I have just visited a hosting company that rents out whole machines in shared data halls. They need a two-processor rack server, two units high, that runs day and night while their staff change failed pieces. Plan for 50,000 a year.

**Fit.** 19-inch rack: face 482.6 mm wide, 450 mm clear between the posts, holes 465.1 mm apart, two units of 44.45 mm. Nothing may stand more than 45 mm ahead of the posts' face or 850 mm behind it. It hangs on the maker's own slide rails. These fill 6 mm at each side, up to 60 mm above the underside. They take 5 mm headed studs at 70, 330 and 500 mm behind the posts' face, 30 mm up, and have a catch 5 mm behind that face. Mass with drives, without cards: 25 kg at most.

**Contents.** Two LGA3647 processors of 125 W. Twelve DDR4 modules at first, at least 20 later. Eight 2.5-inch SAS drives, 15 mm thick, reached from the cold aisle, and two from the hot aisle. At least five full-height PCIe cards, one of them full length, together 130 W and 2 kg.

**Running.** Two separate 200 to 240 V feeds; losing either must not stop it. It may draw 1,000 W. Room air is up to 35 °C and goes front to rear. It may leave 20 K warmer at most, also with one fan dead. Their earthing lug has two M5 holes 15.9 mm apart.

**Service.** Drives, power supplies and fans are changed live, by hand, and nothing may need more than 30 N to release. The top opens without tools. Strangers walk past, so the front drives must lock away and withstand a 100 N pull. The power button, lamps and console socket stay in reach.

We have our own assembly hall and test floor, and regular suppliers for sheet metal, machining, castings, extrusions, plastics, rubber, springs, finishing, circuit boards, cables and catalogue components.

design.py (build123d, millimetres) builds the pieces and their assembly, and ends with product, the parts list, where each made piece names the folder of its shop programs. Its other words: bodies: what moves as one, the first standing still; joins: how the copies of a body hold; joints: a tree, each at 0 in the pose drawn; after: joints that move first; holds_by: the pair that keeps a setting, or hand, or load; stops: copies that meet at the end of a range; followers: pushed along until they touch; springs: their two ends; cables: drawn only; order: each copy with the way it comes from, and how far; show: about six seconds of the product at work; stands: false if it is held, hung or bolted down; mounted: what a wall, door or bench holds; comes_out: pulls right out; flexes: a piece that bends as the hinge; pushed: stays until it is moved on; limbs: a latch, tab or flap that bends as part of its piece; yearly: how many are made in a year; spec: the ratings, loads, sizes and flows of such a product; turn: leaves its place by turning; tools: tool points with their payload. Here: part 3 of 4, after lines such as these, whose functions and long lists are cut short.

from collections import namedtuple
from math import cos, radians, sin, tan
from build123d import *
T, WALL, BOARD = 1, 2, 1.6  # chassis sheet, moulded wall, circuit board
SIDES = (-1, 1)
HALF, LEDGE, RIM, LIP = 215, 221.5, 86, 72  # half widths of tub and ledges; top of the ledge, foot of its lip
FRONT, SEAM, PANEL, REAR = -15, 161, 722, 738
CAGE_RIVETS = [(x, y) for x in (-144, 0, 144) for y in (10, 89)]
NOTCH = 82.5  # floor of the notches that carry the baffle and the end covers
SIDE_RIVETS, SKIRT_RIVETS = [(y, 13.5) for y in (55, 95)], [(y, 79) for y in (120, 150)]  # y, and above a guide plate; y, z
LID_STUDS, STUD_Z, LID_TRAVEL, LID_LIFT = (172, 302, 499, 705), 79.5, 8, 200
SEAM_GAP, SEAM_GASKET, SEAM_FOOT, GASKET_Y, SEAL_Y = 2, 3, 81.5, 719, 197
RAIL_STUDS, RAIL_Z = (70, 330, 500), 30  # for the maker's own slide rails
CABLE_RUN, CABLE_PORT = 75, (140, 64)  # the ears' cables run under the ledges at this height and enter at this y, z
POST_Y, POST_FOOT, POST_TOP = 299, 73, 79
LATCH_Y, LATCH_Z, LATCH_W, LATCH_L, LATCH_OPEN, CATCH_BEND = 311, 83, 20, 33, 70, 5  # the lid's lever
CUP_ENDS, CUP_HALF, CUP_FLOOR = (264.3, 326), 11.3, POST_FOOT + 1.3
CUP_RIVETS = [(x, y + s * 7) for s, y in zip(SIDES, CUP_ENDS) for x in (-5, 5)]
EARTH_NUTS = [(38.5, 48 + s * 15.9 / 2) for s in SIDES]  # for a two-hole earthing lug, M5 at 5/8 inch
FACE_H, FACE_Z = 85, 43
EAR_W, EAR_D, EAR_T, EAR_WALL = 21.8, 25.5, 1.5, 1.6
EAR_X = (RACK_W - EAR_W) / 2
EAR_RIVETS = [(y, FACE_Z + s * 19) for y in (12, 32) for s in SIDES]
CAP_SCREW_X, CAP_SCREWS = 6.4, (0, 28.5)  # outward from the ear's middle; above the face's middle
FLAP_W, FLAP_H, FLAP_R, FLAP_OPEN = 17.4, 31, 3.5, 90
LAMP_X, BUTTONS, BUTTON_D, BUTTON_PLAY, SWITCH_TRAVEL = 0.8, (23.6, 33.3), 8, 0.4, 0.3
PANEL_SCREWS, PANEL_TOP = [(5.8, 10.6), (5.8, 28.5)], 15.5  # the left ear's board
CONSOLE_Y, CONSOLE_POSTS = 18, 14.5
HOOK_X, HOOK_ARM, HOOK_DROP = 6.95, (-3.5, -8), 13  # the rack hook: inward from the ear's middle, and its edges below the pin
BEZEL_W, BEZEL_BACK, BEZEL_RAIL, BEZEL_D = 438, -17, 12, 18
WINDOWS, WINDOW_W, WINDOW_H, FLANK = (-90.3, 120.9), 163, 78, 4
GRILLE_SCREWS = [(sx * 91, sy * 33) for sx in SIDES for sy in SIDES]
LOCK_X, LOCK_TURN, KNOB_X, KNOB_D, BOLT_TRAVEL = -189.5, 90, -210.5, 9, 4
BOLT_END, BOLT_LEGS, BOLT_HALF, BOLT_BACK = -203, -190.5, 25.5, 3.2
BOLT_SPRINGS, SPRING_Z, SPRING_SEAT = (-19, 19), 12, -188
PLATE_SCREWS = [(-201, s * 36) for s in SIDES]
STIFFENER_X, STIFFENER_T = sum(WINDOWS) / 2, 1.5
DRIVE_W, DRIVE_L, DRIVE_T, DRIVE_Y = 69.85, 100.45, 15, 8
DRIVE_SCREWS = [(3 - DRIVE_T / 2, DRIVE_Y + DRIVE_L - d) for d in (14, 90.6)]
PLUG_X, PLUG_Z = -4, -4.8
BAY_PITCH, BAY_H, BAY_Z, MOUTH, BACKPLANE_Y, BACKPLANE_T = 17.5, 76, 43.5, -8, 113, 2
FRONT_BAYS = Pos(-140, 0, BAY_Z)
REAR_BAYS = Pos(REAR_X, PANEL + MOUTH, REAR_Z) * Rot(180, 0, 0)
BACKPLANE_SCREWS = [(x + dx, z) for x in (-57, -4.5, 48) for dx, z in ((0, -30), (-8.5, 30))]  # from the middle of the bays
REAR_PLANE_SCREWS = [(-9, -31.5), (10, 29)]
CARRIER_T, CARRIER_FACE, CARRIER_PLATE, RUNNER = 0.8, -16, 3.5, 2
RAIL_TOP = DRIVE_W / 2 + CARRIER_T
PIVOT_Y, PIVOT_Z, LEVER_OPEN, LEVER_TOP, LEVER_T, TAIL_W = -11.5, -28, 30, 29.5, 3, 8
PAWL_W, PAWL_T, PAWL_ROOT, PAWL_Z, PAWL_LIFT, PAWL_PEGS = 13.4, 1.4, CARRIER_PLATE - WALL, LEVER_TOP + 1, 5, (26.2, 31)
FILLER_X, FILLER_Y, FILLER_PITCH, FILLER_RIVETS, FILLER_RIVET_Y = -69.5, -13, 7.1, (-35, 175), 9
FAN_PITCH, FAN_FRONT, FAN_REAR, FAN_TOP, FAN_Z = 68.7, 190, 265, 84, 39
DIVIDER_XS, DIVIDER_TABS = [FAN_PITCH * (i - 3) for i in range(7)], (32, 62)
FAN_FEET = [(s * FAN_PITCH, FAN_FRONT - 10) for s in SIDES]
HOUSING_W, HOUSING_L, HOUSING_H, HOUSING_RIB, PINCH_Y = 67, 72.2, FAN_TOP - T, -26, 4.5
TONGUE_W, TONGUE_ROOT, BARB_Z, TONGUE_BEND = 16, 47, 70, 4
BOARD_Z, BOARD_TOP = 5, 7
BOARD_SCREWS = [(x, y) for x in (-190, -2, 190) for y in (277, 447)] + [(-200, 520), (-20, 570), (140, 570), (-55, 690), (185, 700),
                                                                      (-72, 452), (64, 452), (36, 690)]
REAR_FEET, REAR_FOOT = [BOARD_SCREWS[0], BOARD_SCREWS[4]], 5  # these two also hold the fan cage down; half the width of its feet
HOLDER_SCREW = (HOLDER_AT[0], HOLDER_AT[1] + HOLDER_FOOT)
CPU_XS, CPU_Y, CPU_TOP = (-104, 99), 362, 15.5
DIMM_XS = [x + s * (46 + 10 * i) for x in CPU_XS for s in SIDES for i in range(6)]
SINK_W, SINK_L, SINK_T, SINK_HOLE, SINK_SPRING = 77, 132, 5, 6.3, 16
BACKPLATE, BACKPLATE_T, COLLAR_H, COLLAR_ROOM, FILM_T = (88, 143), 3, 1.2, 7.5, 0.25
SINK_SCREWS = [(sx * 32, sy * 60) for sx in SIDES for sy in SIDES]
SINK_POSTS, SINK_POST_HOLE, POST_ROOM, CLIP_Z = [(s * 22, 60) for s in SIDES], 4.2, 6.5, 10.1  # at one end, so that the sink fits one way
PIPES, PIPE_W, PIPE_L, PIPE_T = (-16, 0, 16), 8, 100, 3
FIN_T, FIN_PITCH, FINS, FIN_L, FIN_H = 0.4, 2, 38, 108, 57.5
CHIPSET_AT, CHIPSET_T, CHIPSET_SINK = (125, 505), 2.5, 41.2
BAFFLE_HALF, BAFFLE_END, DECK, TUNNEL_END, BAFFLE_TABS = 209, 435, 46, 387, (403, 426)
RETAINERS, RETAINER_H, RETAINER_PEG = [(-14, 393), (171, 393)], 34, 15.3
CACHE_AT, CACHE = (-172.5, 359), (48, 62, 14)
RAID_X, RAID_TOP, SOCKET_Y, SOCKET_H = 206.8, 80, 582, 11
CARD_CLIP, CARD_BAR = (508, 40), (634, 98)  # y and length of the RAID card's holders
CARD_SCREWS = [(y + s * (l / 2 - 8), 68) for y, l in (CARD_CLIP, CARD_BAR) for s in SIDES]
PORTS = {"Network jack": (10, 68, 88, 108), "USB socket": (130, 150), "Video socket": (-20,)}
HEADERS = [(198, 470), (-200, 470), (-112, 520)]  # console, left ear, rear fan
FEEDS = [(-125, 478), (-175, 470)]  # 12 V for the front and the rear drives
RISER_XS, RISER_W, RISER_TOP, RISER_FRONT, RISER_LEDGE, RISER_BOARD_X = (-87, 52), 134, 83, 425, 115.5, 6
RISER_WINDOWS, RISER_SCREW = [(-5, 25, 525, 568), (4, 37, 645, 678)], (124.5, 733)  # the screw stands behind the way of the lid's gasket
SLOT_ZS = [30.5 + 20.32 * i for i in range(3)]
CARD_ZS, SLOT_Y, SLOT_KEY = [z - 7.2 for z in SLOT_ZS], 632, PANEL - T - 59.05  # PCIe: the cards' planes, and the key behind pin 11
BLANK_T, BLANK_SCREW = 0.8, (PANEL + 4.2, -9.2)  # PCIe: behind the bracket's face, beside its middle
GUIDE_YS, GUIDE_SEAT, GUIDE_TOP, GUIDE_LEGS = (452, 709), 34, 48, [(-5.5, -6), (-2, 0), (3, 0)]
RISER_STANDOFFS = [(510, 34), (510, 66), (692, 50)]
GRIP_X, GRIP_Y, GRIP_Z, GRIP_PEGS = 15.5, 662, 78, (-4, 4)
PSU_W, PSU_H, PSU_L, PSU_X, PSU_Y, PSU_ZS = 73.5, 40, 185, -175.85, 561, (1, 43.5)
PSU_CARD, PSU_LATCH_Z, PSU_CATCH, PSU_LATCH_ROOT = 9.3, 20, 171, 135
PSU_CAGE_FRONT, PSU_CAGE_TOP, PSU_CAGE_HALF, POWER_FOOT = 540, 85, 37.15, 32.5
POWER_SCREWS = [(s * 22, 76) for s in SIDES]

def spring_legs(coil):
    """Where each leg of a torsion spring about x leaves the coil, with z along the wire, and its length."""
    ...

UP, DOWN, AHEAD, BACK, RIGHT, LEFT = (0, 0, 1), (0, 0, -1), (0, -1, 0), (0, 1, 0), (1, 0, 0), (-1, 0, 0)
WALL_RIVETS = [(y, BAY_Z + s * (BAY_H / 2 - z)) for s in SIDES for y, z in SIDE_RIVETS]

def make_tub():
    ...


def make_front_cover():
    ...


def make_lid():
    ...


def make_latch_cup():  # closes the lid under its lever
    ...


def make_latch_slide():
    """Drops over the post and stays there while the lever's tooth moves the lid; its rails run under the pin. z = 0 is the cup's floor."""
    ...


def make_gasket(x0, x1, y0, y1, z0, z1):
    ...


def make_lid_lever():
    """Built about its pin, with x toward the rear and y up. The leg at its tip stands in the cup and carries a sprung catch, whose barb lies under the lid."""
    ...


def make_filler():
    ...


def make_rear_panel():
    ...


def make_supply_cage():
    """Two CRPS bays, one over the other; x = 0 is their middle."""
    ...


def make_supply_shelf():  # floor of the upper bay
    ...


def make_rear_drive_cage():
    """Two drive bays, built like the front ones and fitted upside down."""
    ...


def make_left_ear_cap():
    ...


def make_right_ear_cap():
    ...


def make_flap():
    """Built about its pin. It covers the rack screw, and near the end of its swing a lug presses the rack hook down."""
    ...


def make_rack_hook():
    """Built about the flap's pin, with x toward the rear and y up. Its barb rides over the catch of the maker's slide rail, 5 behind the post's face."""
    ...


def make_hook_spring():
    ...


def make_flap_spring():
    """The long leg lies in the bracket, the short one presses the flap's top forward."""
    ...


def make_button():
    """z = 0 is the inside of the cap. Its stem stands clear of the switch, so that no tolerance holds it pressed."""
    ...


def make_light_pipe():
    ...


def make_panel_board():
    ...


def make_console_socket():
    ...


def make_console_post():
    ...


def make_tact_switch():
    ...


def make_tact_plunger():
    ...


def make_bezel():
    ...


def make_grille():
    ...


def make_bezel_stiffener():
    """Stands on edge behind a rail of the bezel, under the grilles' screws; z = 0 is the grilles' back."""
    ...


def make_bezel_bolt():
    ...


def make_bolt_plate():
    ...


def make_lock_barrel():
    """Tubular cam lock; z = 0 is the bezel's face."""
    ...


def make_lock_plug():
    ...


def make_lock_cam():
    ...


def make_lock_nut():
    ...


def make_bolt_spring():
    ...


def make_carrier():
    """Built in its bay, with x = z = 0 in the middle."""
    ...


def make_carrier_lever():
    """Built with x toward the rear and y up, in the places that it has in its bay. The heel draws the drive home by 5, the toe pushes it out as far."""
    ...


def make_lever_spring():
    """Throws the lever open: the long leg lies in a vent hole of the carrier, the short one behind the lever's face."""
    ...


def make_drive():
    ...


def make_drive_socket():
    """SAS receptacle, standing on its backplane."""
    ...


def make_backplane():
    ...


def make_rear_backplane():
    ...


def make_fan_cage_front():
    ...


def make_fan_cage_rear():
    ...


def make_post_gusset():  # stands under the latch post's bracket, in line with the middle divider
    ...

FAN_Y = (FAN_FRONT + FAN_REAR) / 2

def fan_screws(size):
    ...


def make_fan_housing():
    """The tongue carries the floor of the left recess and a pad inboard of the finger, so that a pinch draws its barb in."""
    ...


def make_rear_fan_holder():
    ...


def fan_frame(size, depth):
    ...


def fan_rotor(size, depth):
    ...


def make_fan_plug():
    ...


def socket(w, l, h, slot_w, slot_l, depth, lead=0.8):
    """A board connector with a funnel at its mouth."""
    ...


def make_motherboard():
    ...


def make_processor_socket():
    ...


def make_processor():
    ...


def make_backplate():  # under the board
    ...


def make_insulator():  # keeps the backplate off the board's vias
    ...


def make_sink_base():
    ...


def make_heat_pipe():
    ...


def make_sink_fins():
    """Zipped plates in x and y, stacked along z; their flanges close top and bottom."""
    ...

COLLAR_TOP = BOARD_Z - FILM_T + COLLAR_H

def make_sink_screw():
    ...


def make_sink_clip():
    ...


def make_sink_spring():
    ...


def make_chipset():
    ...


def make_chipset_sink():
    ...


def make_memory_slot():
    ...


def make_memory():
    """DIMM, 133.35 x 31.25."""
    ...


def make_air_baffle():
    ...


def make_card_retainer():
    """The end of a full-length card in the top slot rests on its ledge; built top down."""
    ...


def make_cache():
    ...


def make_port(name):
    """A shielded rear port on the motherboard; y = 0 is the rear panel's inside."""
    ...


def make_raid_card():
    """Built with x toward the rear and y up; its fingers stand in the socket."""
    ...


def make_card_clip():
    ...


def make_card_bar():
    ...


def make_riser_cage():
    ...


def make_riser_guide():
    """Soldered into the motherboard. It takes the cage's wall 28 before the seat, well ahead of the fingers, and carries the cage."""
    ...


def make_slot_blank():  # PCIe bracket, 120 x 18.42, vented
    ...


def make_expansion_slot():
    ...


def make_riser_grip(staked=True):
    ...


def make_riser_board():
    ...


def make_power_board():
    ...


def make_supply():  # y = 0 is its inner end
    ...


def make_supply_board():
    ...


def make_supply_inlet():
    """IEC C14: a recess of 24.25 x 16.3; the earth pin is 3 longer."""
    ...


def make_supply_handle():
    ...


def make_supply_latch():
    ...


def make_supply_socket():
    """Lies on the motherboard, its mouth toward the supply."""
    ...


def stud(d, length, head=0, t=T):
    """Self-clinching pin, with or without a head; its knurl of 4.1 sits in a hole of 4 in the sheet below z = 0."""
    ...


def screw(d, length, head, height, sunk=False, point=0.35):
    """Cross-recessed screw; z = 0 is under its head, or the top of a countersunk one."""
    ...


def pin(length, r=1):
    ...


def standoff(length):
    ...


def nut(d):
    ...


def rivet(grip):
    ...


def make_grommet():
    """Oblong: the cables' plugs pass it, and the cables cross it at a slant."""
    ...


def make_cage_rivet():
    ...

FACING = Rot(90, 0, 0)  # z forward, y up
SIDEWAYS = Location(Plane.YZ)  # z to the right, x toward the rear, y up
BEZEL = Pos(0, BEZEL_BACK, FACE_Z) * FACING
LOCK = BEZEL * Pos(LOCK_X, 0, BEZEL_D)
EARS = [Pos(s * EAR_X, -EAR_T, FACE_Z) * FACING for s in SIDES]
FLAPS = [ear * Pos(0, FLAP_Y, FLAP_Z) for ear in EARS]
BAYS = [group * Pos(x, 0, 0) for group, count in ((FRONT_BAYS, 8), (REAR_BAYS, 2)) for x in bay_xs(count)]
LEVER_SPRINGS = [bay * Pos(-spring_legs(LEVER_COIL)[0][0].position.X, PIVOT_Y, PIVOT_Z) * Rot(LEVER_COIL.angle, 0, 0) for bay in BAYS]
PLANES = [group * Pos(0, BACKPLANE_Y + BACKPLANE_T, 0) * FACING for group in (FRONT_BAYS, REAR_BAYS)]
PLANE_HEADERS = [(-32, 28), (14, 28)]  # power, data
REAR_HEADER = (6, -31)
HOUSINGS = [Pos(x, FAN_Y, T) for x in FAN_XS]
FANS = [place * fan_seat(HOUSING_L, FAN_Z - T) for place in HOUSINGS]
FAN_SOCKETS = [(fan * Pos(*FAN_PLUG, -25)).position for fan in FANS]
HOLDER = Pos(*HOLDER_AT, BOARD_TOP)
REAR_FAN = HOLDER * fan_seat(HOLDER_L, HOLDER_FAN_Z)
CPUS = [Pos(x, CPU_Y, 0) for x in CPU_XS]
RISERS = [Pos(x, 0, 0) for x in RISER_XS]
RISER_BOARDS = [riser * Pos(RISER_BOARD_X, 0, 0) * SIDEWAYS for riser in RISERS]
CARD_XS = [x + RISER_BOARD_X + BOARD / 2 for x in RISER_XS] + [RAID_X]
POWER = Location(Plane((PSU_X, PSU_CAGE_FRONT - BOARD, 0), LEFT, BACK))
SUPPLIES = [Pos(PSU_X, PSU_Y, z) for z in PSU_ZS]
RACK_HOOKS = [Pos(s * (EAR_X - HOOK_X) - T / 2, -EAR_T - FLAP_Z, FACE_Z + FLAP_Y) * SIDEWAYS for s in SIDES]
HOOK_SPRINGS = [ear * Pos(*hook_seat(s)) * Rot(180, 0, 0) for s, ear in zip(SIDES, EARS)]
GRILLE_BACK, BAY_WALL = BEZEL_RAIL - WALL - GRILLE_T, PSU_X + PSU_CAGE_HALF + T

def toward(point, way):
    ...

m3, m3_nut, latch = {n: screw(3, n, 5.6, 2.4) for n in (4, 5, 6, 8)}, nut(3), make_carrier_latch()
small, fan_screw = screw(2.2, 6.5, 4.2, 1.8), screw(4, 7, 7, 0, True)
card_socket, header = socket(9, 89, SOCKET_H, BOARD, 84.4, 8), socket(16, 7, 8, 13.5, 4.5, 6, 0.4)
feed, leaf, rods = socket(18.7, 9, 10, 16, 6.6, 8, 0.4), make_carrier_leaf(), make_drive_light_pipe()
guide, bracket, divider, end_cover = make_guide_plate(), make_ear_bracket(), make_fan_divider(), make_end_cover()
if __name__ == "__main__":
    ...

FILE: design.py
    carrier, lever, drive, drive_socket, drive_screw = make_carrier(), make_carrier_lever(), make_drive(), make_drive_socket(), screw(3, 4, 5, 1.2)
    housing, frame, rotor, plug = make_fan_housing(), fan_frame(60, 56), fan_rotor(60, 56), make_fan_plug()
    grille, slot, memory, riser, blank = make_grille(), make_memory_slot(), make_memory(), make_riser_cage(), make_slot_blank()
    assembly = Compound(children=[
        make_tub(),  # Tub-1
        *[Pos(x, y, 0) * standoff(BOARD_Z) for x, y in [*BOARD_SCREWS, HOLDER_SCREW, *FAN_FEET]],  # Standoff
        *[toward((s * HALF, y, RAIL_Z), (s, 0, 0)) * stud(5, 3, 8) for s in SIDES for y in RAIL_STUDS],  # Rail stud
        *[Pos(s * (HALF - T / 2) - T / 2, *CABLE_PORT) * SIDEWAYS * make_grommet() for s in SIDES],  # Grommet
        make_rear_panel(),  # Rear panel-1
        Pos(PSU_X, 0, 0) * make_supply_cage(),  # Supply cage-1

        Pos(PSU_X, 0, PSU_ZS[1] - T) * make_supply_shelf(),  # Supply shelf-1
        REAR_BAYS * make_rear_drive_cage(),  # Rear drive cage-1
        *[Pos(0, 0, BAY_Z) * Rot(0, a, 0) * Pos(0, 0, -BAY_H / 2) * guide for a in (0, 180)],  # Guide plate
        *[bays * toward((x, BACKPLANE_Y - T, z), AHEAD) * m3_nut for bays, at in ((FRONT_BAYS, BACKPLANE_SCREWS), (REAR_BAYS, REAR_PLANE_SCREWS)) for x, z in at],  # Backplane nut
        *[toward((PSU_X + x, PSU_CAGE_FRONT + T, z), BACK) * m3_nut for x, z in POWER_SCREWS],  # Power board nut
        *[place * toward((*RISER_SCREW, RISER_TOP - 2 * T), DOWN) * m3_nut for place in RISERS],  # Riser nut
        *[toward((x, PANEL, z), AHEAD) * nut(5) for x, z in EARTH_NUTS],  # Earth nut
        make_filler(),  # Filler-1
        *[toward((x, FILLER_RIVET_Y, BAY_Z + s * (BAY_H / 2 + T)), (0, 0, s)) * rivet(2 * T) for s in SIDES for x in FILLER_RIVETS],  # Filler rivet
        make_front_cover(),  # Front cover-1
        *[toward((x, y, z), way) * make_cage_rivet() for z, way in ((0, DOWN), (RIM + T, UP)) for x, y in CAGE_RIVETS],  # Cage rivet
        *[toward((s * (LEDGE + T), y, z), (s, 0, 0)) * make_cage_rivet() for s in SIDES for y, z in SKIRT_RIVETS],  # Skirt rivet
        *[toward((s * HALF, y, z), (s, 0, 0)) * rivet(2 * T) for s in SIDES for y, z in WALL_RIVETS],  # Wall rivet
        *[Pos(0, 0, FACE_Z) * Rot(0, a, 0) * bracket for a in (180, 0)],  # Ear bracket
        *[toward((s * (HALF + EAR_T), y, z), (s, 0, 0)) * rivet(T + EAR_T) for s in SIDES for y, z in EAR_RIVETS],  # Ear rivet
        EARS[0] * make_left_ear_cap(),  # Left ear cap-1
        EARS[1] * make_right_ear_cap(),  # Right ear cap-1
        *[toward((s * (EAR_X + CAP_SCREW_X), 0, FACE_Z + z), BACK) * screw(2.2, 8, 4.2, 0, True) for s in SIDES for z in CAP_SCREWS],  # Cap screw
        *[place * make_flap() for place in FLAPS],  # Flap

        *[place * Rot(0, 90, 0) * pin(21) for place in FLAPS],  # Flap pin
        *[place * make_flap_spring() for place in FLAPS],  # Flap spring
        *[place * make_rack_hook() for place in RACK_HOOKS],  # Rack hook
        *[place * make_hook_spring() for place in HOOK_SPRINGS],  # Hook spring
        *[EARS[0] * Pos(LAMP_X, y, EAR_D - 1.8) * make_button() for y in BUTTONS],  # Button
        EARS[0] * Pos(LAMP_X, 0, EAR_D - 1.8) * make_light_pipe(),  # Light pipe-1
        EARS[0] * Pos(0, 0, PANEL_TOP - BOARD) * make_panel_board(),  # Panel board-1
        *[EARS[0] * Pos(LAMP_X, y, PANEL_TOP) * make_tact_switch() for y in BUTTONS],  # Switch
        *[EARS[0] * Pos(LAMP_X, y, PANEL_TOP) * make_tact_plunger() for y in BUTTONS],  # Switch plunger
        *[EARS[0] * toward((x, y, PANEL_TOP - BOARD), DOWN) * small for x, y in PANEL_SCREWS],  # Panel screw
        EARS[1] * Pos(0, 0, EAR_D - 1.8) * make_console_socket(),  # Console socket-1
        *[EARS[1] * Pos(0, CONSOLE_Y + s * CONSOLE_POSTS, EAR_D - 0.6) * make_console_post() for s in SIDES],  # Console post
        PLANES[0] * make_backplane(),  # Backplane-1
        PLANES[1] * make_rear_backplane(),  # Rear backplane-1
        *[bay * Pos(PLUG_X, BACKPLANE_Y, PLUG_Z) * FACING * drive_socket for bay in BAYS],  # Drive connector
        *[place * toward((x, y, 0), DOWN) * m3[5] for place, at in zip(PLANES, (BACKPLANE_SCREWS, REAR_PLANE_SCREWS)) for x, y in at],  # Backplane screw
        PLANES[0] * Pos(*PLANE_HEADERS[0], 0) * Rot(180, 0, 0) * feed,  # Backplane feed-1
        PLANES[0] * Pos(*PLANE_HEADERS[1], 0) * Rot(180, 0, 0) * header,  # Backplane header-1
        PLANES[1] * Pos(REAR_HEADER[0], REAR_HEADER[1] + 4, -3.5) * FACING * header,  # Backplane header-2
        Pos(0, 0, BOARD_Z) * make_motherboard(),  # Motherboard-1
        *[Pos(x, y, BOARD_TOP) * m3[5] for x, y in BOARD_SCREWS if (x, y) not in REAR_FEET],  # Board screw
        *[Pos(x, y, BOARD_TOP) * header for x, y in HEADERS],  # Cable header
        *[Pos(x, y, BOARD_TOP) * feed for x, y in FEEDS],  # Feed header
        *[place * Pos(0, y, 0) * make_riser_guide() for place in RISERS for y in GUIDE_YS],  # Riser guide
        *[Pos(at.X, at.Y, BOARD_TOP) * socket(12, 9, 8, 8.7, 5.7, 6, 1.1) for at in FAN_SOCKETS],  # Fan connector
        *[Pos(x, SOCKET_Y, BOARD_TOP) * card_socket for x in CARD_XS],  # Card socket
        Pos(PSU_X, PSU_CAGE_FRONT - BOARD / 2, BOARD_TOP) * socket(2 * POWER_FOOT + 5, 9, SOCKET_H, 2 * POWER_FOOT + 0.4, BOARD, 8),  # Power board socket-1
        Pos(PSU_X, PSU_Y, BOARD_TOP) * make_supply_socket(),  # Lower supply connector-1
        *[Pos(x, PANEL, BOARD_TOP) * make_port("Network jack") for x in PORTS["Network jack"]],  # Network jack
        *[Pos(x, PANEL, BOARD_TOP) * make_port("USB socket") for x in PORTS["USB socket"]],  # USB socket
        *[Pos(x, PANEL, BOARD_TOP) * make_port("Video socket") for x in PORTS["Video socket"]],  # Video socket
        *[Pos(x, CPU_Y, BOARD_TOP) * slot for x in DIMM_XS],  # Memory slot
        *[Pos(x, CPU_Y, BOARD_TOP + 2.4) * memory for x in DIMM_XS[1::2]],  # Memory module
        *[cpu * Pos(0, 0, BOARD_TOP) * make_processor_socket() for cpu in CPUS],  # Processor socket
        *[cpu * Pos(0, 0, BOARD_TOP) * make_processor() for cpu in CPUS],  # Processor
        *[cpu * Pos(0, 0, BOARD_Z - FILM_T) * make_insulator() for cpu in CPUS],  # Insulator
        *[cpu * Pos(0, 0, BOARD_Z - FILM_T - BACKPLATE_T) * make_backplate() for cpu in CPUS],  # Backplate
        *[cpu * Pos(x, y, BOARD_Z - FILM_T) * stud(4, 22, t=BACKPLATE_T) for cpu in CPUS for x, y in SINK_POSTS],  # Sink post
        *[cpu * Pos(0, 0, CPU_TOP) * make_sink_base() for cpu in CPUS],  # Sink base
        *[cpu * Pos(x, 0, CPU_TOP + SINK_T - PIPE_T) * make_heat_pipe() for cpu in CPUS for x in PIPES],  # Heat pipe
        *[cpu * Pos(-((FINS - 1) * FIN_PITCH + FIN_T) / 2, -FIN_L / 2, CPU_TOP + SINK_T) * SIDEWAYS * make_sink_fins() for cpu in CPUS],  # Sink fins
        *[cpu * Pos(x, y, CPU_TOP + SINK_T) * make_sink_spring() for cpu in CPUS for x, y in SINK_SCREWS],  # Sink spring
        *[cpu * Pos(x, y, COLLAR_TOP) * make_sink_screw() for cpu in CPUS for x, y in SINK_SCREWS],  # Sink screw
        *[cpu * Pos(x, y, CLIP_Z) * make_sink_clip() for cpu in CPUS for x, y in SINK_SCREWS],  # Sink clip
        Pos(*CHIPSET_AT, BOARD_TOP) * make_chipset(),  # Chipset-1
        Pos(*CHIPSET_AT, BOARD_TOP + CHIPSET_T) * make_chipset_sink(),  # Chipset sink-1
        POWER * make_power_board(),  # Power board-1
        POWER * Pos(0, PSU_ZS[1] + PSU_CARD, BOARD) * socket(68, 9, PSU_Y - PSU_CAGE_FRONT - 1, 64.4, 2, 10.5, 1.2),  # Upper supply connector-1
        *[POWER * toward((x, z, 0), DOWN) * m3[5] for x, z in POWER_SCREWS],  # Power board screw
        Pos(RAID_X, 0, 0) * SIDEWAYS * make_raid_card(),  # RAID card-1
        Location(Plane((HALF - T, CARD_CLIP[0], 0), AHEAD, LEFT)) * make_card_clip(),  # Card clip-1
        Location(Plane((HALF - T, CARD_BAR[0], 0), AHEAD, LEFT)) * make_card_bar(),  # Card bar-1
        *[toward((HALF, y, z), RIGHT) * screw(2.9, 6.5, 5.5, 2.4) for y, z in CARD_SCREWS],  # Card screw
        HOLDER * make_rear_fan_holder(),  # Rear fan holder-1
        REAR_FAN * fan_frame(40, 28),  # Rear fan-1
        REAR_FAN * fan_rotor(40, 28),  # Rear fan rotor-1
        Pos(*HOLDER_SCREW, BOARD_TOP + WALL) * m3[8],  # Holder screw-1
        make_fan_cage_front(),  # Fan cage front-1
        make_fan_cage_rear(),  # Fan cage rear-1
        *[Pos(x - T / 2, 0, 0) * SIDEWAYS * divider for x in DIVIDER_XS],  # Fan divider
        Pos(-T / 2, 0, 0) * SIDEWAYS * make_post_gusset(),  # Post gusset-1
        Pos(0, POST_Y, POST_FOOT) * stud(5, POST_TOP - POST_FOOT),  # Latch post-1
        *[Pos(x, y, BOARD_Z + T) * m3[4] for x, y in FAN_FEET],  # Fan cage screw
        *[Pos(x, y, BOARD_TOP + T) * m3[6] for x, y in REAR_FEET],  # Rear foot screw
        *[Pos(0, FAN_Y, NOTCH) * Rot(0, 0, a) * Pos(DIVIDER_XS[-1], 0, 0) * end_cover for a in (0, 180)],  # End cover
        *[place * housing for place in HOUSINGS],  # Fan housing
        *[place * frame for place in FANS],  # Fan
        *[place * rotor for place in FANS],  # Fan rotor
        *[place * plug for place in FANS],  # Fan plug
        *[fan * toward((x, -WALL, z), AHEAD) * fan_screw for fan, size in zip([*FANS, REAR_FAN], [60] * 6 + [40]) for x, z in fan_screws(size)],  # Fan screw
        make_air_baffle(),  # Air baffle-1
        *[Pos(x, y, DECK + RETAINER_H) * Rot(180, 0, 0) * make_card_retainer() for x, y in RETAINERS],  # Card retainer
        *[toward((x, y, DECK - WALL), DOWN) * screw(2.9, 9.5, 5.5, 2.4) for x, y in RETAINERS],  # Retainer screw
        Pos(*CACHE_AT, DECK) * make_cache(),  # Cache capacitor-1
        *[place * riser for place in RISERS],  # Riser cage
        *[place * toward((0, y, z), RIGHT) * standoff(RISER_BOARD_X) for place in RISERS for y, z in RISER_STANDOFFS],  # Riser standoff
        *[place * make_riser_board() for place in RISER_BOARDS],  # Riser board
        *[place * Pos(SLOT_Y, z, BOARD) * make_expansion_slot() for place in RISER_BOARDS for z in CARD_ZS],  # Expansion slot
        *[place * Pos(y, z, BOARD) * m3[6] for place in RISER_BOARDS for y, z in RISER_STANDOFFS],  # Riser board screw
        *[place * toward((RISER_LEDGE - T, BLANK_SCREW[0], z + BLANK_SCREW[1]), LEFT) * m3_nut for place in RISERS for z in SLOT_ZS],  # Blank nut
        *[place * Pos(0, 0, z) * blank for place in RISERS for z in SLOT_ZS],  # Slot blank
        *[place * toward((RISER_LEDGE + BLANK_T, BLANK_SCREW[0], z + BLANK_SCREW[1]), RIGHT) * m3[4] for place in RISERS for z in SLOT_ZS],  # Blank screw
        *[place * Pos(GRIP_X, GRIP_Y, GRIP_Z) * make_riser_grip() for place in RISERS],  # Riser grip
        *[place * Pos(*RISER_SCREW, RISER_TOP) * m3[4] for place in RISERS],  # Riser screw
        *[place * make_supply() for place in SUPPLIES],  # Power supply
        *[place * make_supply_board() for place in SUPPLIES],  # Supply board
        *[place * make_supply_inlet() for place in SUPPLIES],  # Supply inlet
        *[place * make_supply_handle() for place in SUPPLIES],  # Supply handle
        *[place * make_supply_latch() for place in SUPPLIES],  # Supply latch
        *[bay * carrier for bay in BAYS],  # Carrier
        *[bay * SIDEWAYS * lever for bay in BAYS],  # Carrier lever
        *[bay * SIDEWAYS * latch for bay in BAYS],  # Carrier latch
        *[bay * Pos(0, 0, RAIL_TOP) * leaf for bay in BAYS],  # Carrier leaf
        *[bay * Pos(0, 0, RAIL_TOP) * rods for bay in BAYS],  # Drive light pipe
        *[place * make_lever_spring() for place in LEVER_SPRINGS],  # Lever spring
        *[bay * toward((0, PIVOT_Y, PIVOT_Z), RIGHT) * pin(17) for bay in BAYS],  # Carrier pin
        *[bay * drive for bay in BAYS],  # Drive
        *[bay * toward((x, y, s * (DRIVE_W / 2 + CARRIER_T)), (0, 0, s)) * drive_screw for bay in BAYS for s in SIDES for x, y in DRIVE_SCREWS],  # Drive screw
        make_lid(),  # Lid-1
        *[toward((s * (LEDGE + T / 2), y, STUD_Z), (-s, 0, 0)) * stud(4, 3.5) for s in SIDES for y in LID_STUDS],  # Lid stud
        Pos(0, LATCH_Y, LATCH_Z) * SIDEWAYS * make_lid_lever(),  # Lid lever-1
        toward((0, LATCH_Y, LATCH_Z), RIGHT) * pin(26, 1.5),  # Lid pin-1
        make_latch_cup(),  # Latch cup-1
        Pos(0, 0, CUP_FLOOR) * make_latch_slide(),  # Latch slide-1
        *[Pos(x, y, RIM + T) * make_cage_rivet() for x, y in CUP_RIVETS],  # Cup rivet
        make_gasket(2.5 - HALF, HALF - 2.5, SEAM + SEAM_GAP - SEAM_GASKET, SEAM + SEAM_GAP, SEAM_FOOT, RIM - T),  # Seam gasket-1
        make_gasket(BAY_WALL + 0.3, HALF - 1.5, GASKET_Y - 3.5, GASKET_Y + 3.5, RIM - 4.5, RIM),  # Rear gasket-1
        make_gasket(1.5 - HALF, BAY_WALL, GASKET_Y - 3.5, GASKET_Y + 3.5, RIM - 1.5, RIM),  # Supply gasket-1
        make_gasket(DIVIDER_XS[0], DIVIDER_XS[-1], SEAL_Y - 4, SEAL_Y + 4, RIM - 3, RIM),  # Fan seal-1
        BEZEL * make_bezel(),  # Bezel-1
        *[BEZEL * Pos(x, 0, GRILLE_BACK) * grille for x in WINDOWS],  # Grille
        *[BEZEL * Pos(STIFFENER_X, 0, GRILLE_BACK) * Rot(0, 0, a) * make_bezel_stiffener() for a in (0, 180)],  # Bezel stiffener
        *[BEZEL * toward((middle + x, y, GRILLE_BACK - STIFFENER_T), DOWN) * small for middle in WINDOWS for x, y in GRILLE_SCREWS],  # Grille screw
        LOCK * make_lock_barrel(),  # Lock barrel-1
        LOCK * make_lock_plug(),  # Lock plug-1
        LOCK * make_lock_cam(),  # Lock cam-1
        LOCK * make_lock_nut(),  # Lock nut-1
        BEZEL * make_bezel_bolt(),  # Bezel bolt-1
        *[BEZEL * toward((BOLT_END - 0.05, y, SPRING_Z), RIGHT) * make_bolt_spring() for y in BOLT_SPRINGS],  # Bolt spring
        BEZEL * Pos(0, 0, BOLT_BACK - 0.2 - T) * make_bolt_plate(),  # Bolt plate-1
        *[BEZEL * toward((x, y, BOLT_BACK - 0.2 - T), DOWN) * small for x, y in PLATE_SCREWS],  # Plate screw
    ])

# ---------------------------------------------------------------- product

def made(name, material, finish, **more):
    return {name: {"folder": name.lower().replace(" ", "_"), "material": material, "finish": finish, **more}}


def bought(name, what, finish=None, material=None, grams=None, **more):
    given = {"finish": finish, "material": material, "grams": grams, **more}
    return {name: {"bought": what, **{key: value for key, value in given.items() if value}}}


def thread(d, pitch, z0, z1, male=True, at=(0, 0)):
    return {"male": male, "d": d, "pitch": pitch, "from": [*at, z0], "to": [*at, z1]}


def copies(name, last, first=1):
    return [f"{name}-{i}" for i in range(first, last + 1)]


def share(name, count, i):
    """The copies that belong to unit i, which has count of them."""
    return copies(name, count * i, count * (i - 1) + 1)


def point(place, *at):
    return list((place * Pos(*at)).position)


def way(place, *along):
    return list((place * Pos(*along)).position - place.position)


def sprung(copy, place, coil, *bodies):
    first, second = ([body, point(place * leg, 0, 0, length)] for body, (leg, length) in zip(bodies, spring_legs(coil)))
    return {"copy": copy, "from": first, "to": second}


def put(names, source=UP, travel=100):
    return {"put": [names] if isinstance(names, str) else names, "from": list(source), "travel": travel}


def unit(name, steps, source=UP, travel=100, **route):
    """A subassembly: built aside, then put in."""
    return [{"group": name, "steps": steps}, {"put": ["@" + name], **route} if route else put("@" + name, source, travel)]


def ear_latch(i, side):
    """The flap's lugs dip under the cap's sill."""
    return [{"put": [f"Flap-{i}"], "path": [[0, -1.3, 0], [0, 0, -2.3], [0, -20, 0]]}, *[put(f"{name}-{i}", BACK, 40) for name in ("Flap spring", "Hook spring", "Rack hook")],
            put(f"Flap pin-{i}", side, 25)]


def cable(d, *through, finish="black rubber"):
    return {"d": d, "finish": finish, "through": [["chassis", list(at), list(along)] for at, along in through]}


def gutter(side, z):
    """The cables' way between the tub's wall and the fan cage and baffle."""
    return [((side * (HALF - 3.5), y, z), BACK) for y in (FAN_FRONT - 2, BAFFLE_END + 2)]


def plug_in(header, height=2):
    return (*header, BOARD_TOP + height), DOWN


STEEL, PLASTIC, ZINC, SILVER, BLACK, BLUE = "galvanised steel DX51D", "PC-ABS V0", "zinc steel", "#dcdad3 paint", "#26252a plastic", "#5b8fd6 plastic"
FAN = "axial fan 60 x 56 with blind-mate plug, 12 V 30 W 65 CFM 900 Pa, float 1"
PSU = "CRPS power supply 1600 W, 200-240 V to 12 V, with fan and fuse"
SMALL_FAN, CAM_LOCK, TACT = "axial fan 40 x 28, 12 V 7 W 24 CFM 450 Pa", "tubular cam lock 12 x 10, cam 13", "tactile switch 6 x 6 x 5.2, 3.5 N"
PIECES = [
    *[made(name, STEEL, ZINC) for name in ("Tub", "Front cover", "Lid", "Rear panel", "Supply cage", "Supply shelf", "Rear drive cage", "Guide plate", "Filler", "Ear bracket",
                                           "Carrier", "Fan cage front", "Fan cage rear", "Fan divider", "Post gusset", "Riser cage", "Slot blank", "Bolt plate", "Backplate",
                                           "Latch cup", "Rack hook", "Bezel stiffener")],
    *[made(name, PLASTIC, SILVER) for name in ("Bezel", "Left ear cap", "Right ear cap", "Flap")],
    *[made(name, PLASTIC, "#cfcec9 plastic") for name in ("Bezel bolt", "Button", "Carrier lever")],
    *[made(name, PLASTIC, BLACK) for name in ("Fan housing", "Rear fan holder", "End cover", "Latch slide", "Air baffle")],
    made("Lid lever", "PC V0", BLACK), made("Card bar", PLASTIC, "#c9d3e6 plastic"), made("Card clip", PLASTIC, BLUE),
    made("Riser guide", "steel DC01", "steel"), made("Carrier leaf", "stainless spring steel 301", "stainless steel", flexible=True),
    made("Drive light pipe", "PC V0", "clear", set=True),
    made("Carrier latch", PLASTIC, "#cfcec9 plastic", set=True),
    made("Card retainer", PLASTIC, BLUE), made("Riser grip", PLASTIC, BLUE, set=True),
    made("Insulator", "PC V0", BLACK),
    *[made(name, "FR4", "green") for name in ("Motherboard", "Backplane", "Rear backplane", "Riser board", "Power board", "Panel board")],
    *[made(name, "stainless steel 304", "stainless steel") for name in ("Flap spring", "Lever spring", "Bolt spring", "Hook spring")],
    made("Sink spring", "spring steel", "steel"),
    made("Grille", "steel DC01", "black paint"),
    made("Light pipe", "PC V0", "#55565a plastic"),
    *[made(name + " rivet", "cold-heading steel C10C", ZINC, set=True, folder="cage_rivet") for name in ("Cage", "Skirt", "Cup")],
    made("Sink base", "copper", "nickel"),
    made("Chipset sink", "aluminium 6063-T6", "black anodised"),
    made("Sink fins", "aluminium 1050-H14", "nickel"),
    bought("Standoff", "STANDOFF M3x5"), bought("Riser standoff", "STANDOFF M3x6"),
    bought("Filler rivet", "RIVET 3x2"), bought("Wall rivet", "RIVET 3x2"), bought("Ear rivet", "RIVET 3x2.5"),
    bought("Rail stud", "self-clinching keyhole stud 5 x 3", ZINC, "steel"),
    bought("Grommet", "oblong grommet 20 x 5, for an opening 24 x 9 x 1", "black rubber", "rubber EPDM"),
    *[bought(name + " gasket", f"fabric-over-foam EMI strip {size}, V0, self-adhesive", "#8d8f92 plastic", "foam") for name, size in (
        ("Seam", "3.5 x 3, low-force profile of 0.015 N/mm"), ("Rear", "7 x 4.5, low-force profile of 0.015 N/mm"), ("Supply", "7 x 1.5, 0.07 N/mm"))],
    bought("Fan seal", "foam tape 8 x 3, V0, self-adhesive", "black rubber", "foam"),
    bought("Sink post", "self-clinching pin 4 x 22", ZINC, "steel"), bought("Sink clip", "DIN6799 5"),
    bought("Lid stud", "self-clinching pin 4 x 3.5", ZINC, "steel"),
    bought("Latch post", "self-clinching pin 5 x 6", ZINC, "steel"),
    *[bought(name, f"grooved pin 2 x {length}", "steel", "stainless steel") for name, length in (("Flap pin", 21), ("Carrier pin", 17))],
    bought("Lid pin", "coiled spring pin ISO 8751 3 x 26", "steel", "stainless steel"),
    *[bought(name + " nut", "CLINCH M3") for name in ("Backplane", "Power board", "Riser", "Blank")], bought("Earth nut", "CLINCH M5"),
    *[bought(name + " screw", f"ISO7045 M3x{length}") for name, length in (("Backplane", 5), ("Power board", 5), ("Fan cage", 4), ("Board", 5),
                                                                         ("Rear foot", 6), ("Riser board", 6), ("Holder", 8), ("Blank", 4), ("Riser", 4))],
    *[bought(name + " screw", "TAPPING 2.2x6.5") for name in ("Panel", "Grille", "Plate")],
    bought("Retainer screw", "TAPPING 2.9x9.5"), bought("Card screw", "TAPPING 2.9x6.5"),
    bought("Cap screw", "countersunk thread-forming screw 2.2 x 8", ZINC, "steel", threads=[thread(2.2, -1, -1, -8)]),
    bought("Fan screw", "countersunk thread-forming screw 4 x 7", ZINC, "steel", threads=[thread(4, -1.4, -1.5, -7)]),
    bought("Drive screw", "wafer-head screw M3x4", ZINC, "steel", threads=[thread(3, 0.5, 0, -4)]),
    bought("Sink screw", "captive shoulder screw 6 x 30.5, M4, grooved", "steel", "stainless steel", threads=[thread(4, 0.7, 0, -4.2)]),
    bought("Console post", "jack post M2", "nickel", "brass", threads=[thread(2, 0.4, 0, -4.5)]),
    bought("Console socket", "console connector, 36 contacts", "nickel", "steel", 6,
           threads=[thread(2, 0.4, 0, -4, False, (0, CONSOLE_Y + s * CONSOLE_POSTS)) for s in SIDES]),
    bought("Lock barrel", CAM_LOCK, "chrome", "zinc", 7, threads=[thread(12, 1, 0, -10)]),
    bought("Lock plug", CAM_LOCK, "chrome", "zinc", 4), bought("Lock cam", CAM_LOCK, ZINC, "steel", 2),
    bought("Lock nut", CAM_LOCK, ZINC, "steel", 1.2, threads=[thread(12, 1, -WALL, -WALL - 2.5, False)]),
    bought("Switch", TACT, BLACK, "PBT", 0.2), bought("Switch plunger", TACT, BLACK, "PBT", 0.05),
    bought("Drive", "2.5 inch SAS drive, 15 mm, 8 W", "dark grey paint", "aluminium", 210,
           threads=[thread(3, 0.5, s * DRIVE_W / 2, s * (DRIVE_W / 2 - 4.5), False, at) for s in SIDES for at in DRIVE_SCREWS]),
    bought("Fan", FAN, BLACK, "PBT", 140), bought("Fan rotor", FAN, BLACK, "PBT", 50), bought("Fan plug", FAN, BLACK, "PBT", 2),
    bought("Rear fan", SMALL_FAN, BLACK, "PBT", 35), bought("Rear fan rotor", SMALL_FAN, BLACK, "PBT", 15),
    bought("Power supply", PSU, ZINC, "steel", 1000), bought("Supply latch", PSU, "#76b82a paint", "stainless spring steel 301", 4, flexible=True),
    bought("Supply board", PSU, "#1d5a34 plastic", "FR4", 3), bought("Supply inlet", PSU, BLACK, "PA6", 9), bought("Supply handle", PSU, BLACK, "PA6", 4),
    bought("Processor", "processor LGA3647 125 W", "nickel", "copper", 112),
    bought("Chipset", "platform controller hub, BGA 34 x 28, 12 W", "#1d5a34 plastic", "FR4", 6),
    bought("Heat pipe", "heat pipe 6 x 100, flattened to 8 x 3", "copper", "copper", 9),
    bought("Memory module", "DDR4 DIMM 16 GB, 4 W", "#1d5a34 plastic", "FR4", 18),
    bought("RAID card", "RAID controller card 12 Gb/s, 15 W", "#20282a plastic", "FR4", 220),
    bought("Cache capacitor", "supercapacitor pack 13.5 V 7.6 F", "white plastic", "PVC", 55),
    *[bought(name, what, BLACK, "LCP", grams) for name, what, grams in (
        ("Processor socket", "LGA3647 socket", 40), ("Memory slot", "DDR4 DIMM socket, 288 contacts", 9), ("Drive connector", "SAS receptacle, 29 contacts", 3),
        ("Card socket", "card-edge socket, 164 contacts", 9), ("Expansion slot", "PCIe x16 socket", 9), ("Fan connector", "blind-mate header, 4 contacts", 1),
        ("Power board socket", "power card-edge socket 150 A", 14), ("Lower supply connector", "CRPS card-edge connector, right angle, 150 A", 16),
        ("Upper supply connector", "CRPS card-edge connector, straight, 150 A", 18), ("Cable header", "shrouded header", 1.5), ("Backplane header", "shrouded header", 1.5),
        *[(name, "keyed power header 2 x 5, pitch 3, 5 A a contact", 2.5) for name in ("Feed header", "Backplane feed")])],
    *[bought(name, what, "nickel", "brass", 6) for name, what in (("Network jack", "shielded RJ45 jack"), ("USB socket", "USB 3 type A socket"), ("Video socket", "VGA socket"))],
]

SOLDERED = [*copies("Cable header", len(HEADERS)), *copies("Feed header", 2), *copies("Riser guide", 4),
            *copies("Fan connector", 6), *copies("Card socket", 3), "Power board socket-1", "Lower supply connector-1",
            "Chipset-1", *copies("Memory slot", 24), *copies("Processor socket", 2), *[c for name, xs in PORTS.items() for c in copies(name, len(xs))]]
SUPPLY = ("Power supply", "Supply board", "Supply inlet", "Supply handle")
STANDOFFS = copies("Standoff", len(BOARD_SCREWS) + 3)
EAR_WAY = [[0, -1.6, 0], [0, 0, -2.8], [0, -40, 0]]  # the hook's barb dips through the bracket's slot
BEZEL_PIVOT, BEZEL_SWING, BEZEL_WAY = (BEZEL_W / 2, -EAR_T - EAR_D, FACE_Z), 30, (-0.8, -0.6, 0)
BEZEL_OFF = {"key": LOCK_TURN, "bolt": BOLT_TRAVEL, "bezel.turn": BEZEL_SWING, "bezel.slide": 200}
LID_OFF, GASKETS = {"lid catch": CATCH_BEND, "lid lever": LATCH_OPEN, "lid": LID_LIFT}, ["Seam gasket-1", "Rear gasket-1", "Supply gasket-1", "Fan seal-1"]
CARRIERS, MODULES, PAIR = list(enumerate(BAYS, 1)), range(1, 7), (1, 2)
CLINCHED = {"Guide plate-1": copies("Backplane nut", 6)[::2], "Guide plate-2": copies("Backplane nut", 6)[1::2], "Rear drive cage-1": copies("Backplane nut", 8, 7),
            "Supply cage-1": copies("Power board nut", 2), "Rear panel-1": copies("Riser nut", 2) + copies("Earth nut", 2),
            **{f"Riser cage-{i}": share("Blank nut", 3, i) for i in PAIR}, **{f"Backplate-{i}": share("Sink post", 2, i) for i in PAIR}}

product = {
    "name": "2U rack server",
    "yearly": 50000,
    "pieces": {name: entry for piece in PIECES for name, entry in piece.items()},
    "bodies": {
        "chassis": ["Tub-1"],
        "latch slide": ["Latch slide-1"],
        "lid": ["Lid-1", "Latch cup-1", *copies("Cup rivet", 4), *copies("Lid stud", 8), *GASKETS],
        "lid lever": ["Lid lever-1", "Lid pin-1"],
        "bezel": ["Bezel-1", *copies("Grille", 2), *copies("Bezel stiffener", 2), *copies("Grille screw", 8),
                  "Lock barrel-1", "Lock nut-1", "Bolt plate-1", *copies("Plate screw", 2), *copies("Bolt spring", 2)],
        "bolt": ["Bezel bolt-1"],
        "lock": ["Lock plug-1", "Lock cam-1"],
        "rear rotor": ["Rear fan rotor-1"],
        **{f"flap {i}": [f"Flap-{i}"] for i in PAIR},
        **{f"hook {i}": [f"Rack hook-{i}"] for i in PAIR},
        **{f"button {i}": [f"Button-{i}"] for i in PAIR},
        **{f"plunger {i}": [f"Switch plunger-{i}"] for i in PAIR},
        **{f"supply {i}": [f"{name}-{i}" for name in SUPPLY] for i in PAIR},
        **{f"supply latch {i}": [f"Supply latch-{i}"] for i in PAIR},
        **{f"carrier {i}": [f"Carrier-{i}", *[f"{name}-{i}" for name in ("Carrier latch", "Carrier leaf", "Drive light pipe", "Lever spring", "Drive")],
                           *share("Drive screw", 4, i)] for i, _ in CARRIERS},
        **{f"lever {i}": [f"Carrier lever-{i}", f"Carrier pin-{i}"] for i, _ in CARRIERS},
        **{f"fan {i}": [f"Fan housing-{i}", f"Fan-{i}", f"Fan plug-{i}", *share("Fan screw", 2, i)] for i in MODULES},
        **{f"rotor {i}": [f"Fan rotor-{i}"] for i in MODULES},
    },
    "joins": [
        *[[name, "Tub-1", "press"] for name in STANDOFFS + copies("Rail stud", 6)],
        *[[name, "Tub-1", "weld"] for name in ("Rear panel-1", "Supply cage-1", "Rear drive cage-1")], ["Supply cage-1", "Rear drive cage-1", "weld"],  # spot welds
        *[[name, "Tub-1", "stake"] for name in copies("Skirt rivet", 4)], *[[name, "Latch cup-1", "stake"] for name in copies("Cup rivet", 4)],
        *[[name, "Lid-1", "glue"] for name in GASKETS],
        *[[name, wall, "weld"] for name in copies("Fan divider", 7) for wall in ("Fan cage front-1", "Fan cage rear-1")],  # laser welds on the tabs
        *[[name, f"Guide plate-{i}", "stake"] for i in PAIR for name in share("Cage rivet", 6, i)],
        *[["Post gusset-1", name, "weld"] for name in ("Fan cage rear-1", "Fan divider-4")],
        ["Latch post-1", "Fan cage rear-1", "press"], ["Lid pin-1", "Lid lever-1", "press"],
        *[[name, "Lid-1", "press"] for name in copies("Lid stud", 8)],
        ["Flap pin-1", "Left ear cap-1", "press"], ["Flap pin-2", "Right ear cap-1", "press"],
        *[[f"Carrier pin-{i}", f"Carrier lever-{i}", "press"] for i, _ in CARRIERS],
        *[[f"{name}-{i}", f"Carrier-{i}", how] for i, _ in CARRIERS for name, how in (("Carrier latch", "stake"), ("Drive light pipe", "stake"), ("Carrier leaf", "weld"))],
        *[[name, sheet, "press"] for sheet, names in CLINCHED.items() for name in names],
        *[[name, "Motherboard-1", "solder"] for name in SOLDERED],
        *[[name, "Backplane-1", "solder"] for name in copies("Drive connector", 8) + ["Backplane feed-1", "Backplane header-1"]],
        *[[name, "Rear backplane-1", "solder"] for name in copies("Drive connector", 10, 9) + ["Backplane header-2"]],
        *[[name, "Panel board-1", "solder"] for name in copies("Switch", 2)],
        ["Upper supply connector-1", "Power board-1", "solder"], ["Cache capacitor-1", "Air baffle-1", "snap"],
        ["Supply shelf-1", "Supply cage-1", "weld"], *[[name, "Tub-1", "snap"] for name in copies("Grommet", 2)],
        ["Air baffle-1", "Motherboard-1", "rests"],  # its tabs lie in the tub's notches, and the lid keeps it down
        ["Chipset sink-1", "Chipset-1", "glue"],  # by a thermal adhesive
        *[[f"Memory module-{i}", f"Memory slot-{2 * i}", "snap"] for i in range(1, 13)],
        # sink and processor do more than rest: four springs clamp them to the socket with 820 N, with thermal paste between
        *[[f"{upper}-{i}", f"{lower}-{i}", "rests"] for i in PAIR for upper, lower in (("Sink base", "Processor"), ("Processor", "Processor socket"))],
        *[[f"Insulator-{i}", other, "glue"] for i in PAIR for other in ("Motherboard-1", f"Backplate-{i}")],  # adhesive on both faces
        *[[name, f"Sink base-{i}", "solder"] for i in PAIR for name in [f"Sink fins-{i}", *share("Heat pipe", 3, i)]],
        *[[name, f"Riser cage-{i}", "press"] for i in PAIR for name in share("Riser standoff", 3, i)],
        *[[f"Riser grip-{i}", f"Riser cage-{i}", "stake"] for i in PAIR],
        *[[name, f"Riser board-{i}", "solder"] for i in PAIR for name in share("Expansion slot", 3, i)],
    ],
    "joints": [
        {"name": "key", "type": "hinge", "on": "bezel", "moves": "lock", "at": point(LOCK, 0, 0, 0), "axis": BACK, "range": [0, LOCK_TURN], "holds_by": ["Lock plug-1", "Lock barrel-1"]},
        {"name": "bolt", "type": "slide", "on": "bezel", "moves": "bolt", "at": point(BEZEL, KNOB_X, 0, SPRING_Z), "axis": RIGHT, "range": [0, BOLT_TRAVEL], "after": {"key": LOCK_TURN}},
        {"name": "bezel", "type": "turn-slide", "on": "chassis", "moves": "bezel", "at": BEZEL_PIVOT, "axis": BEZEL_WAY, "about": UP, "range": {"turn": [0, BEZEL_SWING], "slide": [0, 200]},
         "after": {"key": LOCK_TURN, "bolt": BOLT_TRAVEL, "bezel.turn": BEZEL_SWING}, "holds_by": "hand", "comes_out": True},
        {"name": "lid lever", "type": "hinge", "on": "lid", "moves": "lid lever", "at": [0, LATCH_Y, LATCH_Z], "axis": LEFT, "range": [0, LATCH_OPEN],
         "after": {"lid catch": CATCH_BEND}, "holds_by": ["Lid pin-1", "Latch cup-1"]},
        {"name": "lid draw", "type": "slide", "on": "latch slide", "moves": "lid", "at": [0, LATCH_Y, CUP_FLOOR], "axis": BACK, "range": [0, LID_TRAVEL]},
        {"name": "lid", "type": "slide", "on": "chassis", "moves": "latch slide", "at": [0, POST_Y, POST_TOP], "axis": UP, "range": [0, LID_LIFT],
         "after": {"lid catch": CATCH_BEND, "lid lever": LATCH_OPEN}, "comes_out": True, "holds_by": "hand"},
        *[{"name": f"hook {i}", "type": "hinge", "on": "chassis", "moves": f"hook {i}", "at": point(hook, 0, 0, T / 2), "axis": LEFT, "range": [0, HOOK_DROP]} for i, hook in enumerate(RACK_HOOKS, 1)],
        {"name": "rear rotor", "type": "hinge", "on": "chassis", "moves": "rear rotor", "at": point(REAR_FAN, 0, 8, 0), "axis": way(REAR_FAN, *BACK)},
        *[{"name": f"flap {i}", "type": "hinge", "on": "chassis", "moves": f"flap {i}", "at": point(flap, 0, 0, 0), "axis": LEFT, "range": [0, FLAP_OPEN]} for i, flap in enumerate(FLAPS, 1)],
        *[{"name": f"{name} {i}", "type": "slide", "on": "chassis", "moves": f"{name} {i}", "at": point(EARS[0], LAMP_X, y, EAR_D), "axis": BACK, "range": [0, travel]}
          for i, y in enumerate(BUTTONS, 1) for name, travel in (("button", BUTTON_PLAY + SWITCH_TRAVEL), ("plunger", SWITCH_TRAVEL))],
        *[{"name": f"supply {i}", "type": "slide", "on": "chassis", "moves": f"supply {i}", "at": point(place, 0, PSU_L / 2, PSU_H / 2), "axis": BACK, "range": [0, 200],
           "after": {f"supply latch {i}": 3}, "comes_out": True} for i, place in enumerate(SUPPLIES, 1)],
        *[{"name": f"supply latch {i}", "type": "hinge", "on": f"supply {i}", "moves": f"supply latch {i}", "at": point(place, PSU_W / 2 - 0.3, PSU_LATCH_ROOT, PSU_LATCH_Z),
           "axis": UP, "range": [0, 3], "flexes": f"Supply latch-{i}"} for i, place in enumerate(SUPPLIES, 1)],
        *[{"name": f"lever {i}", "type": "hinge", "on": f"carrier {i}", "moves": f"lever {i}", "at": point(bay, 0, PIVOT_Y, PIVOT_Z), "axis": RIGHT, "range": [0, LEVER_OPEN],
           "after": {f"pawl {i}": PAWL_LIFT, **(BEZEL_OFF if i <= 8 else {})}, "holds_by": [f"Carrier latch-{i}", f"Carrier lever-{i}"]} for i, bay in CARRIERS],
        *[{"name": f"carrier {i}", "type": "slide", "on": "chassis", "moves": f"carrier {i}", "at": point(bay, 0, 50, 0), "axis": way(bay, *AHEAD), "range": [0, 130], "comes_out": True,
           "after": {f"pawl {i}": PAWL_LIFT, f"lever {i}": LEVER_OPEN, **(BEZEL_OFF if i <= 8 else {})}} for i, bay in CARRIERS],
        *[{"name": f"fan {i}", "type": "slide", "on": "chassis", "moves": f"fan {i}", "at": point(fan, 0, 28, 0), "axis": UP, "range": [0, 95], "comes_out": True, "holds_by": "hand",
           "after": {**LID_OFF, f"tongue {i}": TONGUE_BEND}} for i, fan in enumerate(FANS, 1)],
        *[{"name": f"rotor {i}", "type": "hinge", "on": f"fan {i}", "moves": f"rotor {i}", "at": point(fan, 0, 14, 0), "axis": way(fan, *BACK)} for i, fan in enumerate(FANS, 1)],
    ],
    "limbs": [
        {"name": "lid catch", "of": "Lid lever-1", "box": [[-LATCH_L - 2, CUP_FLOOR - LATCH_Z + 1.6, -LATCH_W], [3 - LATCH_L, 5, LATCH_W]],
         "at": [0, LATCH_Y - LATCH_L + 2.2, CUP_FLOOR + 1.4], "axis": LEFT, "range": [0, CATCH_BEND]},
        *[{"name": f"pawl {i}", "of": f"Carrier latch-{i}", "box": [[CARRIER_FACE - 4, PAWL_Z - 3, -8], [PAWL_ROOT - 0.2, PAWL_Z + 1.5, 8]], "at": point(bay, 0, PAWL_ROOT, PAWL_Z),
           "axis": LEFT, "range": [0, PAWL_LIFT]} for i, bay in CARRIERS],
        *[{"name": f"tongue {i}", "of": f"Fan housing-{i}", "box": [[-36, PINCH_Y - TONGUE_W / 2 - 0.5, TONGUE_ROOT + 1], [-17.9, PINCH_Y + TONGUE_W / 2 + 0.5, HOUSING_H + 1]],
           "at": point(place, -32, PINCH_Y, TONGUE_ROOT + 1), "axis": BACK, "range": [0, TONGUE_BEND]} for i, place in enumerate(HOUSINGS, 1)],
    ],
    "stops": [
        *[{"joint": "bolt", "at": end, "between": ["Bezel bolt-1", "Bezel-1"]} for end in (0, BOLT_TRAVEL)],
        {"joint": "lid lever", "at": 0, "between": ["Lid lever-1", "Latch cup-1"]}, {"joint": "lid lever", "at": LATCH_OPEN, "between": ["Lid lever-1", "Lid-1"]},
        *[{"joint": "lid draw", "at": end, "between": ["Lid stud-1", "Tub-1"]} for end in (0, LID_TRAVEL)],
        *[{"joint": f"hook {i}", "at": end, "between": [f"Rack hook-{i}", f"Ear bracket-{i}"]} for i in PAIR for end in (0, HOOK_DROP)],
        {"joint": "lid", "at": 0, "between": ["Lid-1", "Tub-1"]},
        *[{"joint": f"flap {i}", "at": end, "between": [f"Flap-{i}", cap]} for i, cap in enumerate(("Left ear cap-1", "Right ear cap-1"), 1) for end in (0, FLAP_OPEN)],
        *[{"joint": f"button {i}", "at": 0, "between": [f"Button-{i}", "Left ear cap-1"]} for i in PAIR],
        *[{"joint": f"plunger {i}", "at": SWITCH_TRAVEL, "between": [f"Switch plunger-{i}", f"Switch-{i}"]} for i in PAIR],
        *[{"joint": f"supply {i}", "at": 0, "between": [f"Power supply-{i}", "Supply cage-1"]} for i in PAIR],
        *[{"joint": f"lever {i}", "at": end, "between": [f"Carrier lever-{i}", f"Carrier-{i}"]} for i, _ in CARRIERS for end in (0, LEVER_OPEN)],
        *[{"joint": f"carrier {i}", "at": 0, "between": [f"Drive-{i}", f"Drive connector-{i}"]} for i, _ in CARRIERS],
        *[{"joint": f"fan {i}", "at": 0, "between": [f"Fan housing-{i}", "Tub-1"]} for i in MODULES],
    ],
    "followers": [
        *[{"joint": f"plunger {i}", "between": [f"Switch plunger-{i}", f"Button-{i}"], "toward": -1} for i in PAIR],
        *[{"joint": f"hook {i}", "between": [f"Rack hook-{i}", f"Flap-{i}"], "toward": -1} for i in PAIR],
        *[{"joint": f"carrier {i}", "between": [f"Carrier lever-{i}", "Guide plate-1" if i <= 8 else "Rear drive cage-1"], "pushed": True} for i, _ in CARRIERS],
        {"joint": "lid draw", "between": ["Lid lever-1", "Latch slide-1"], "pushed": True},
    ],
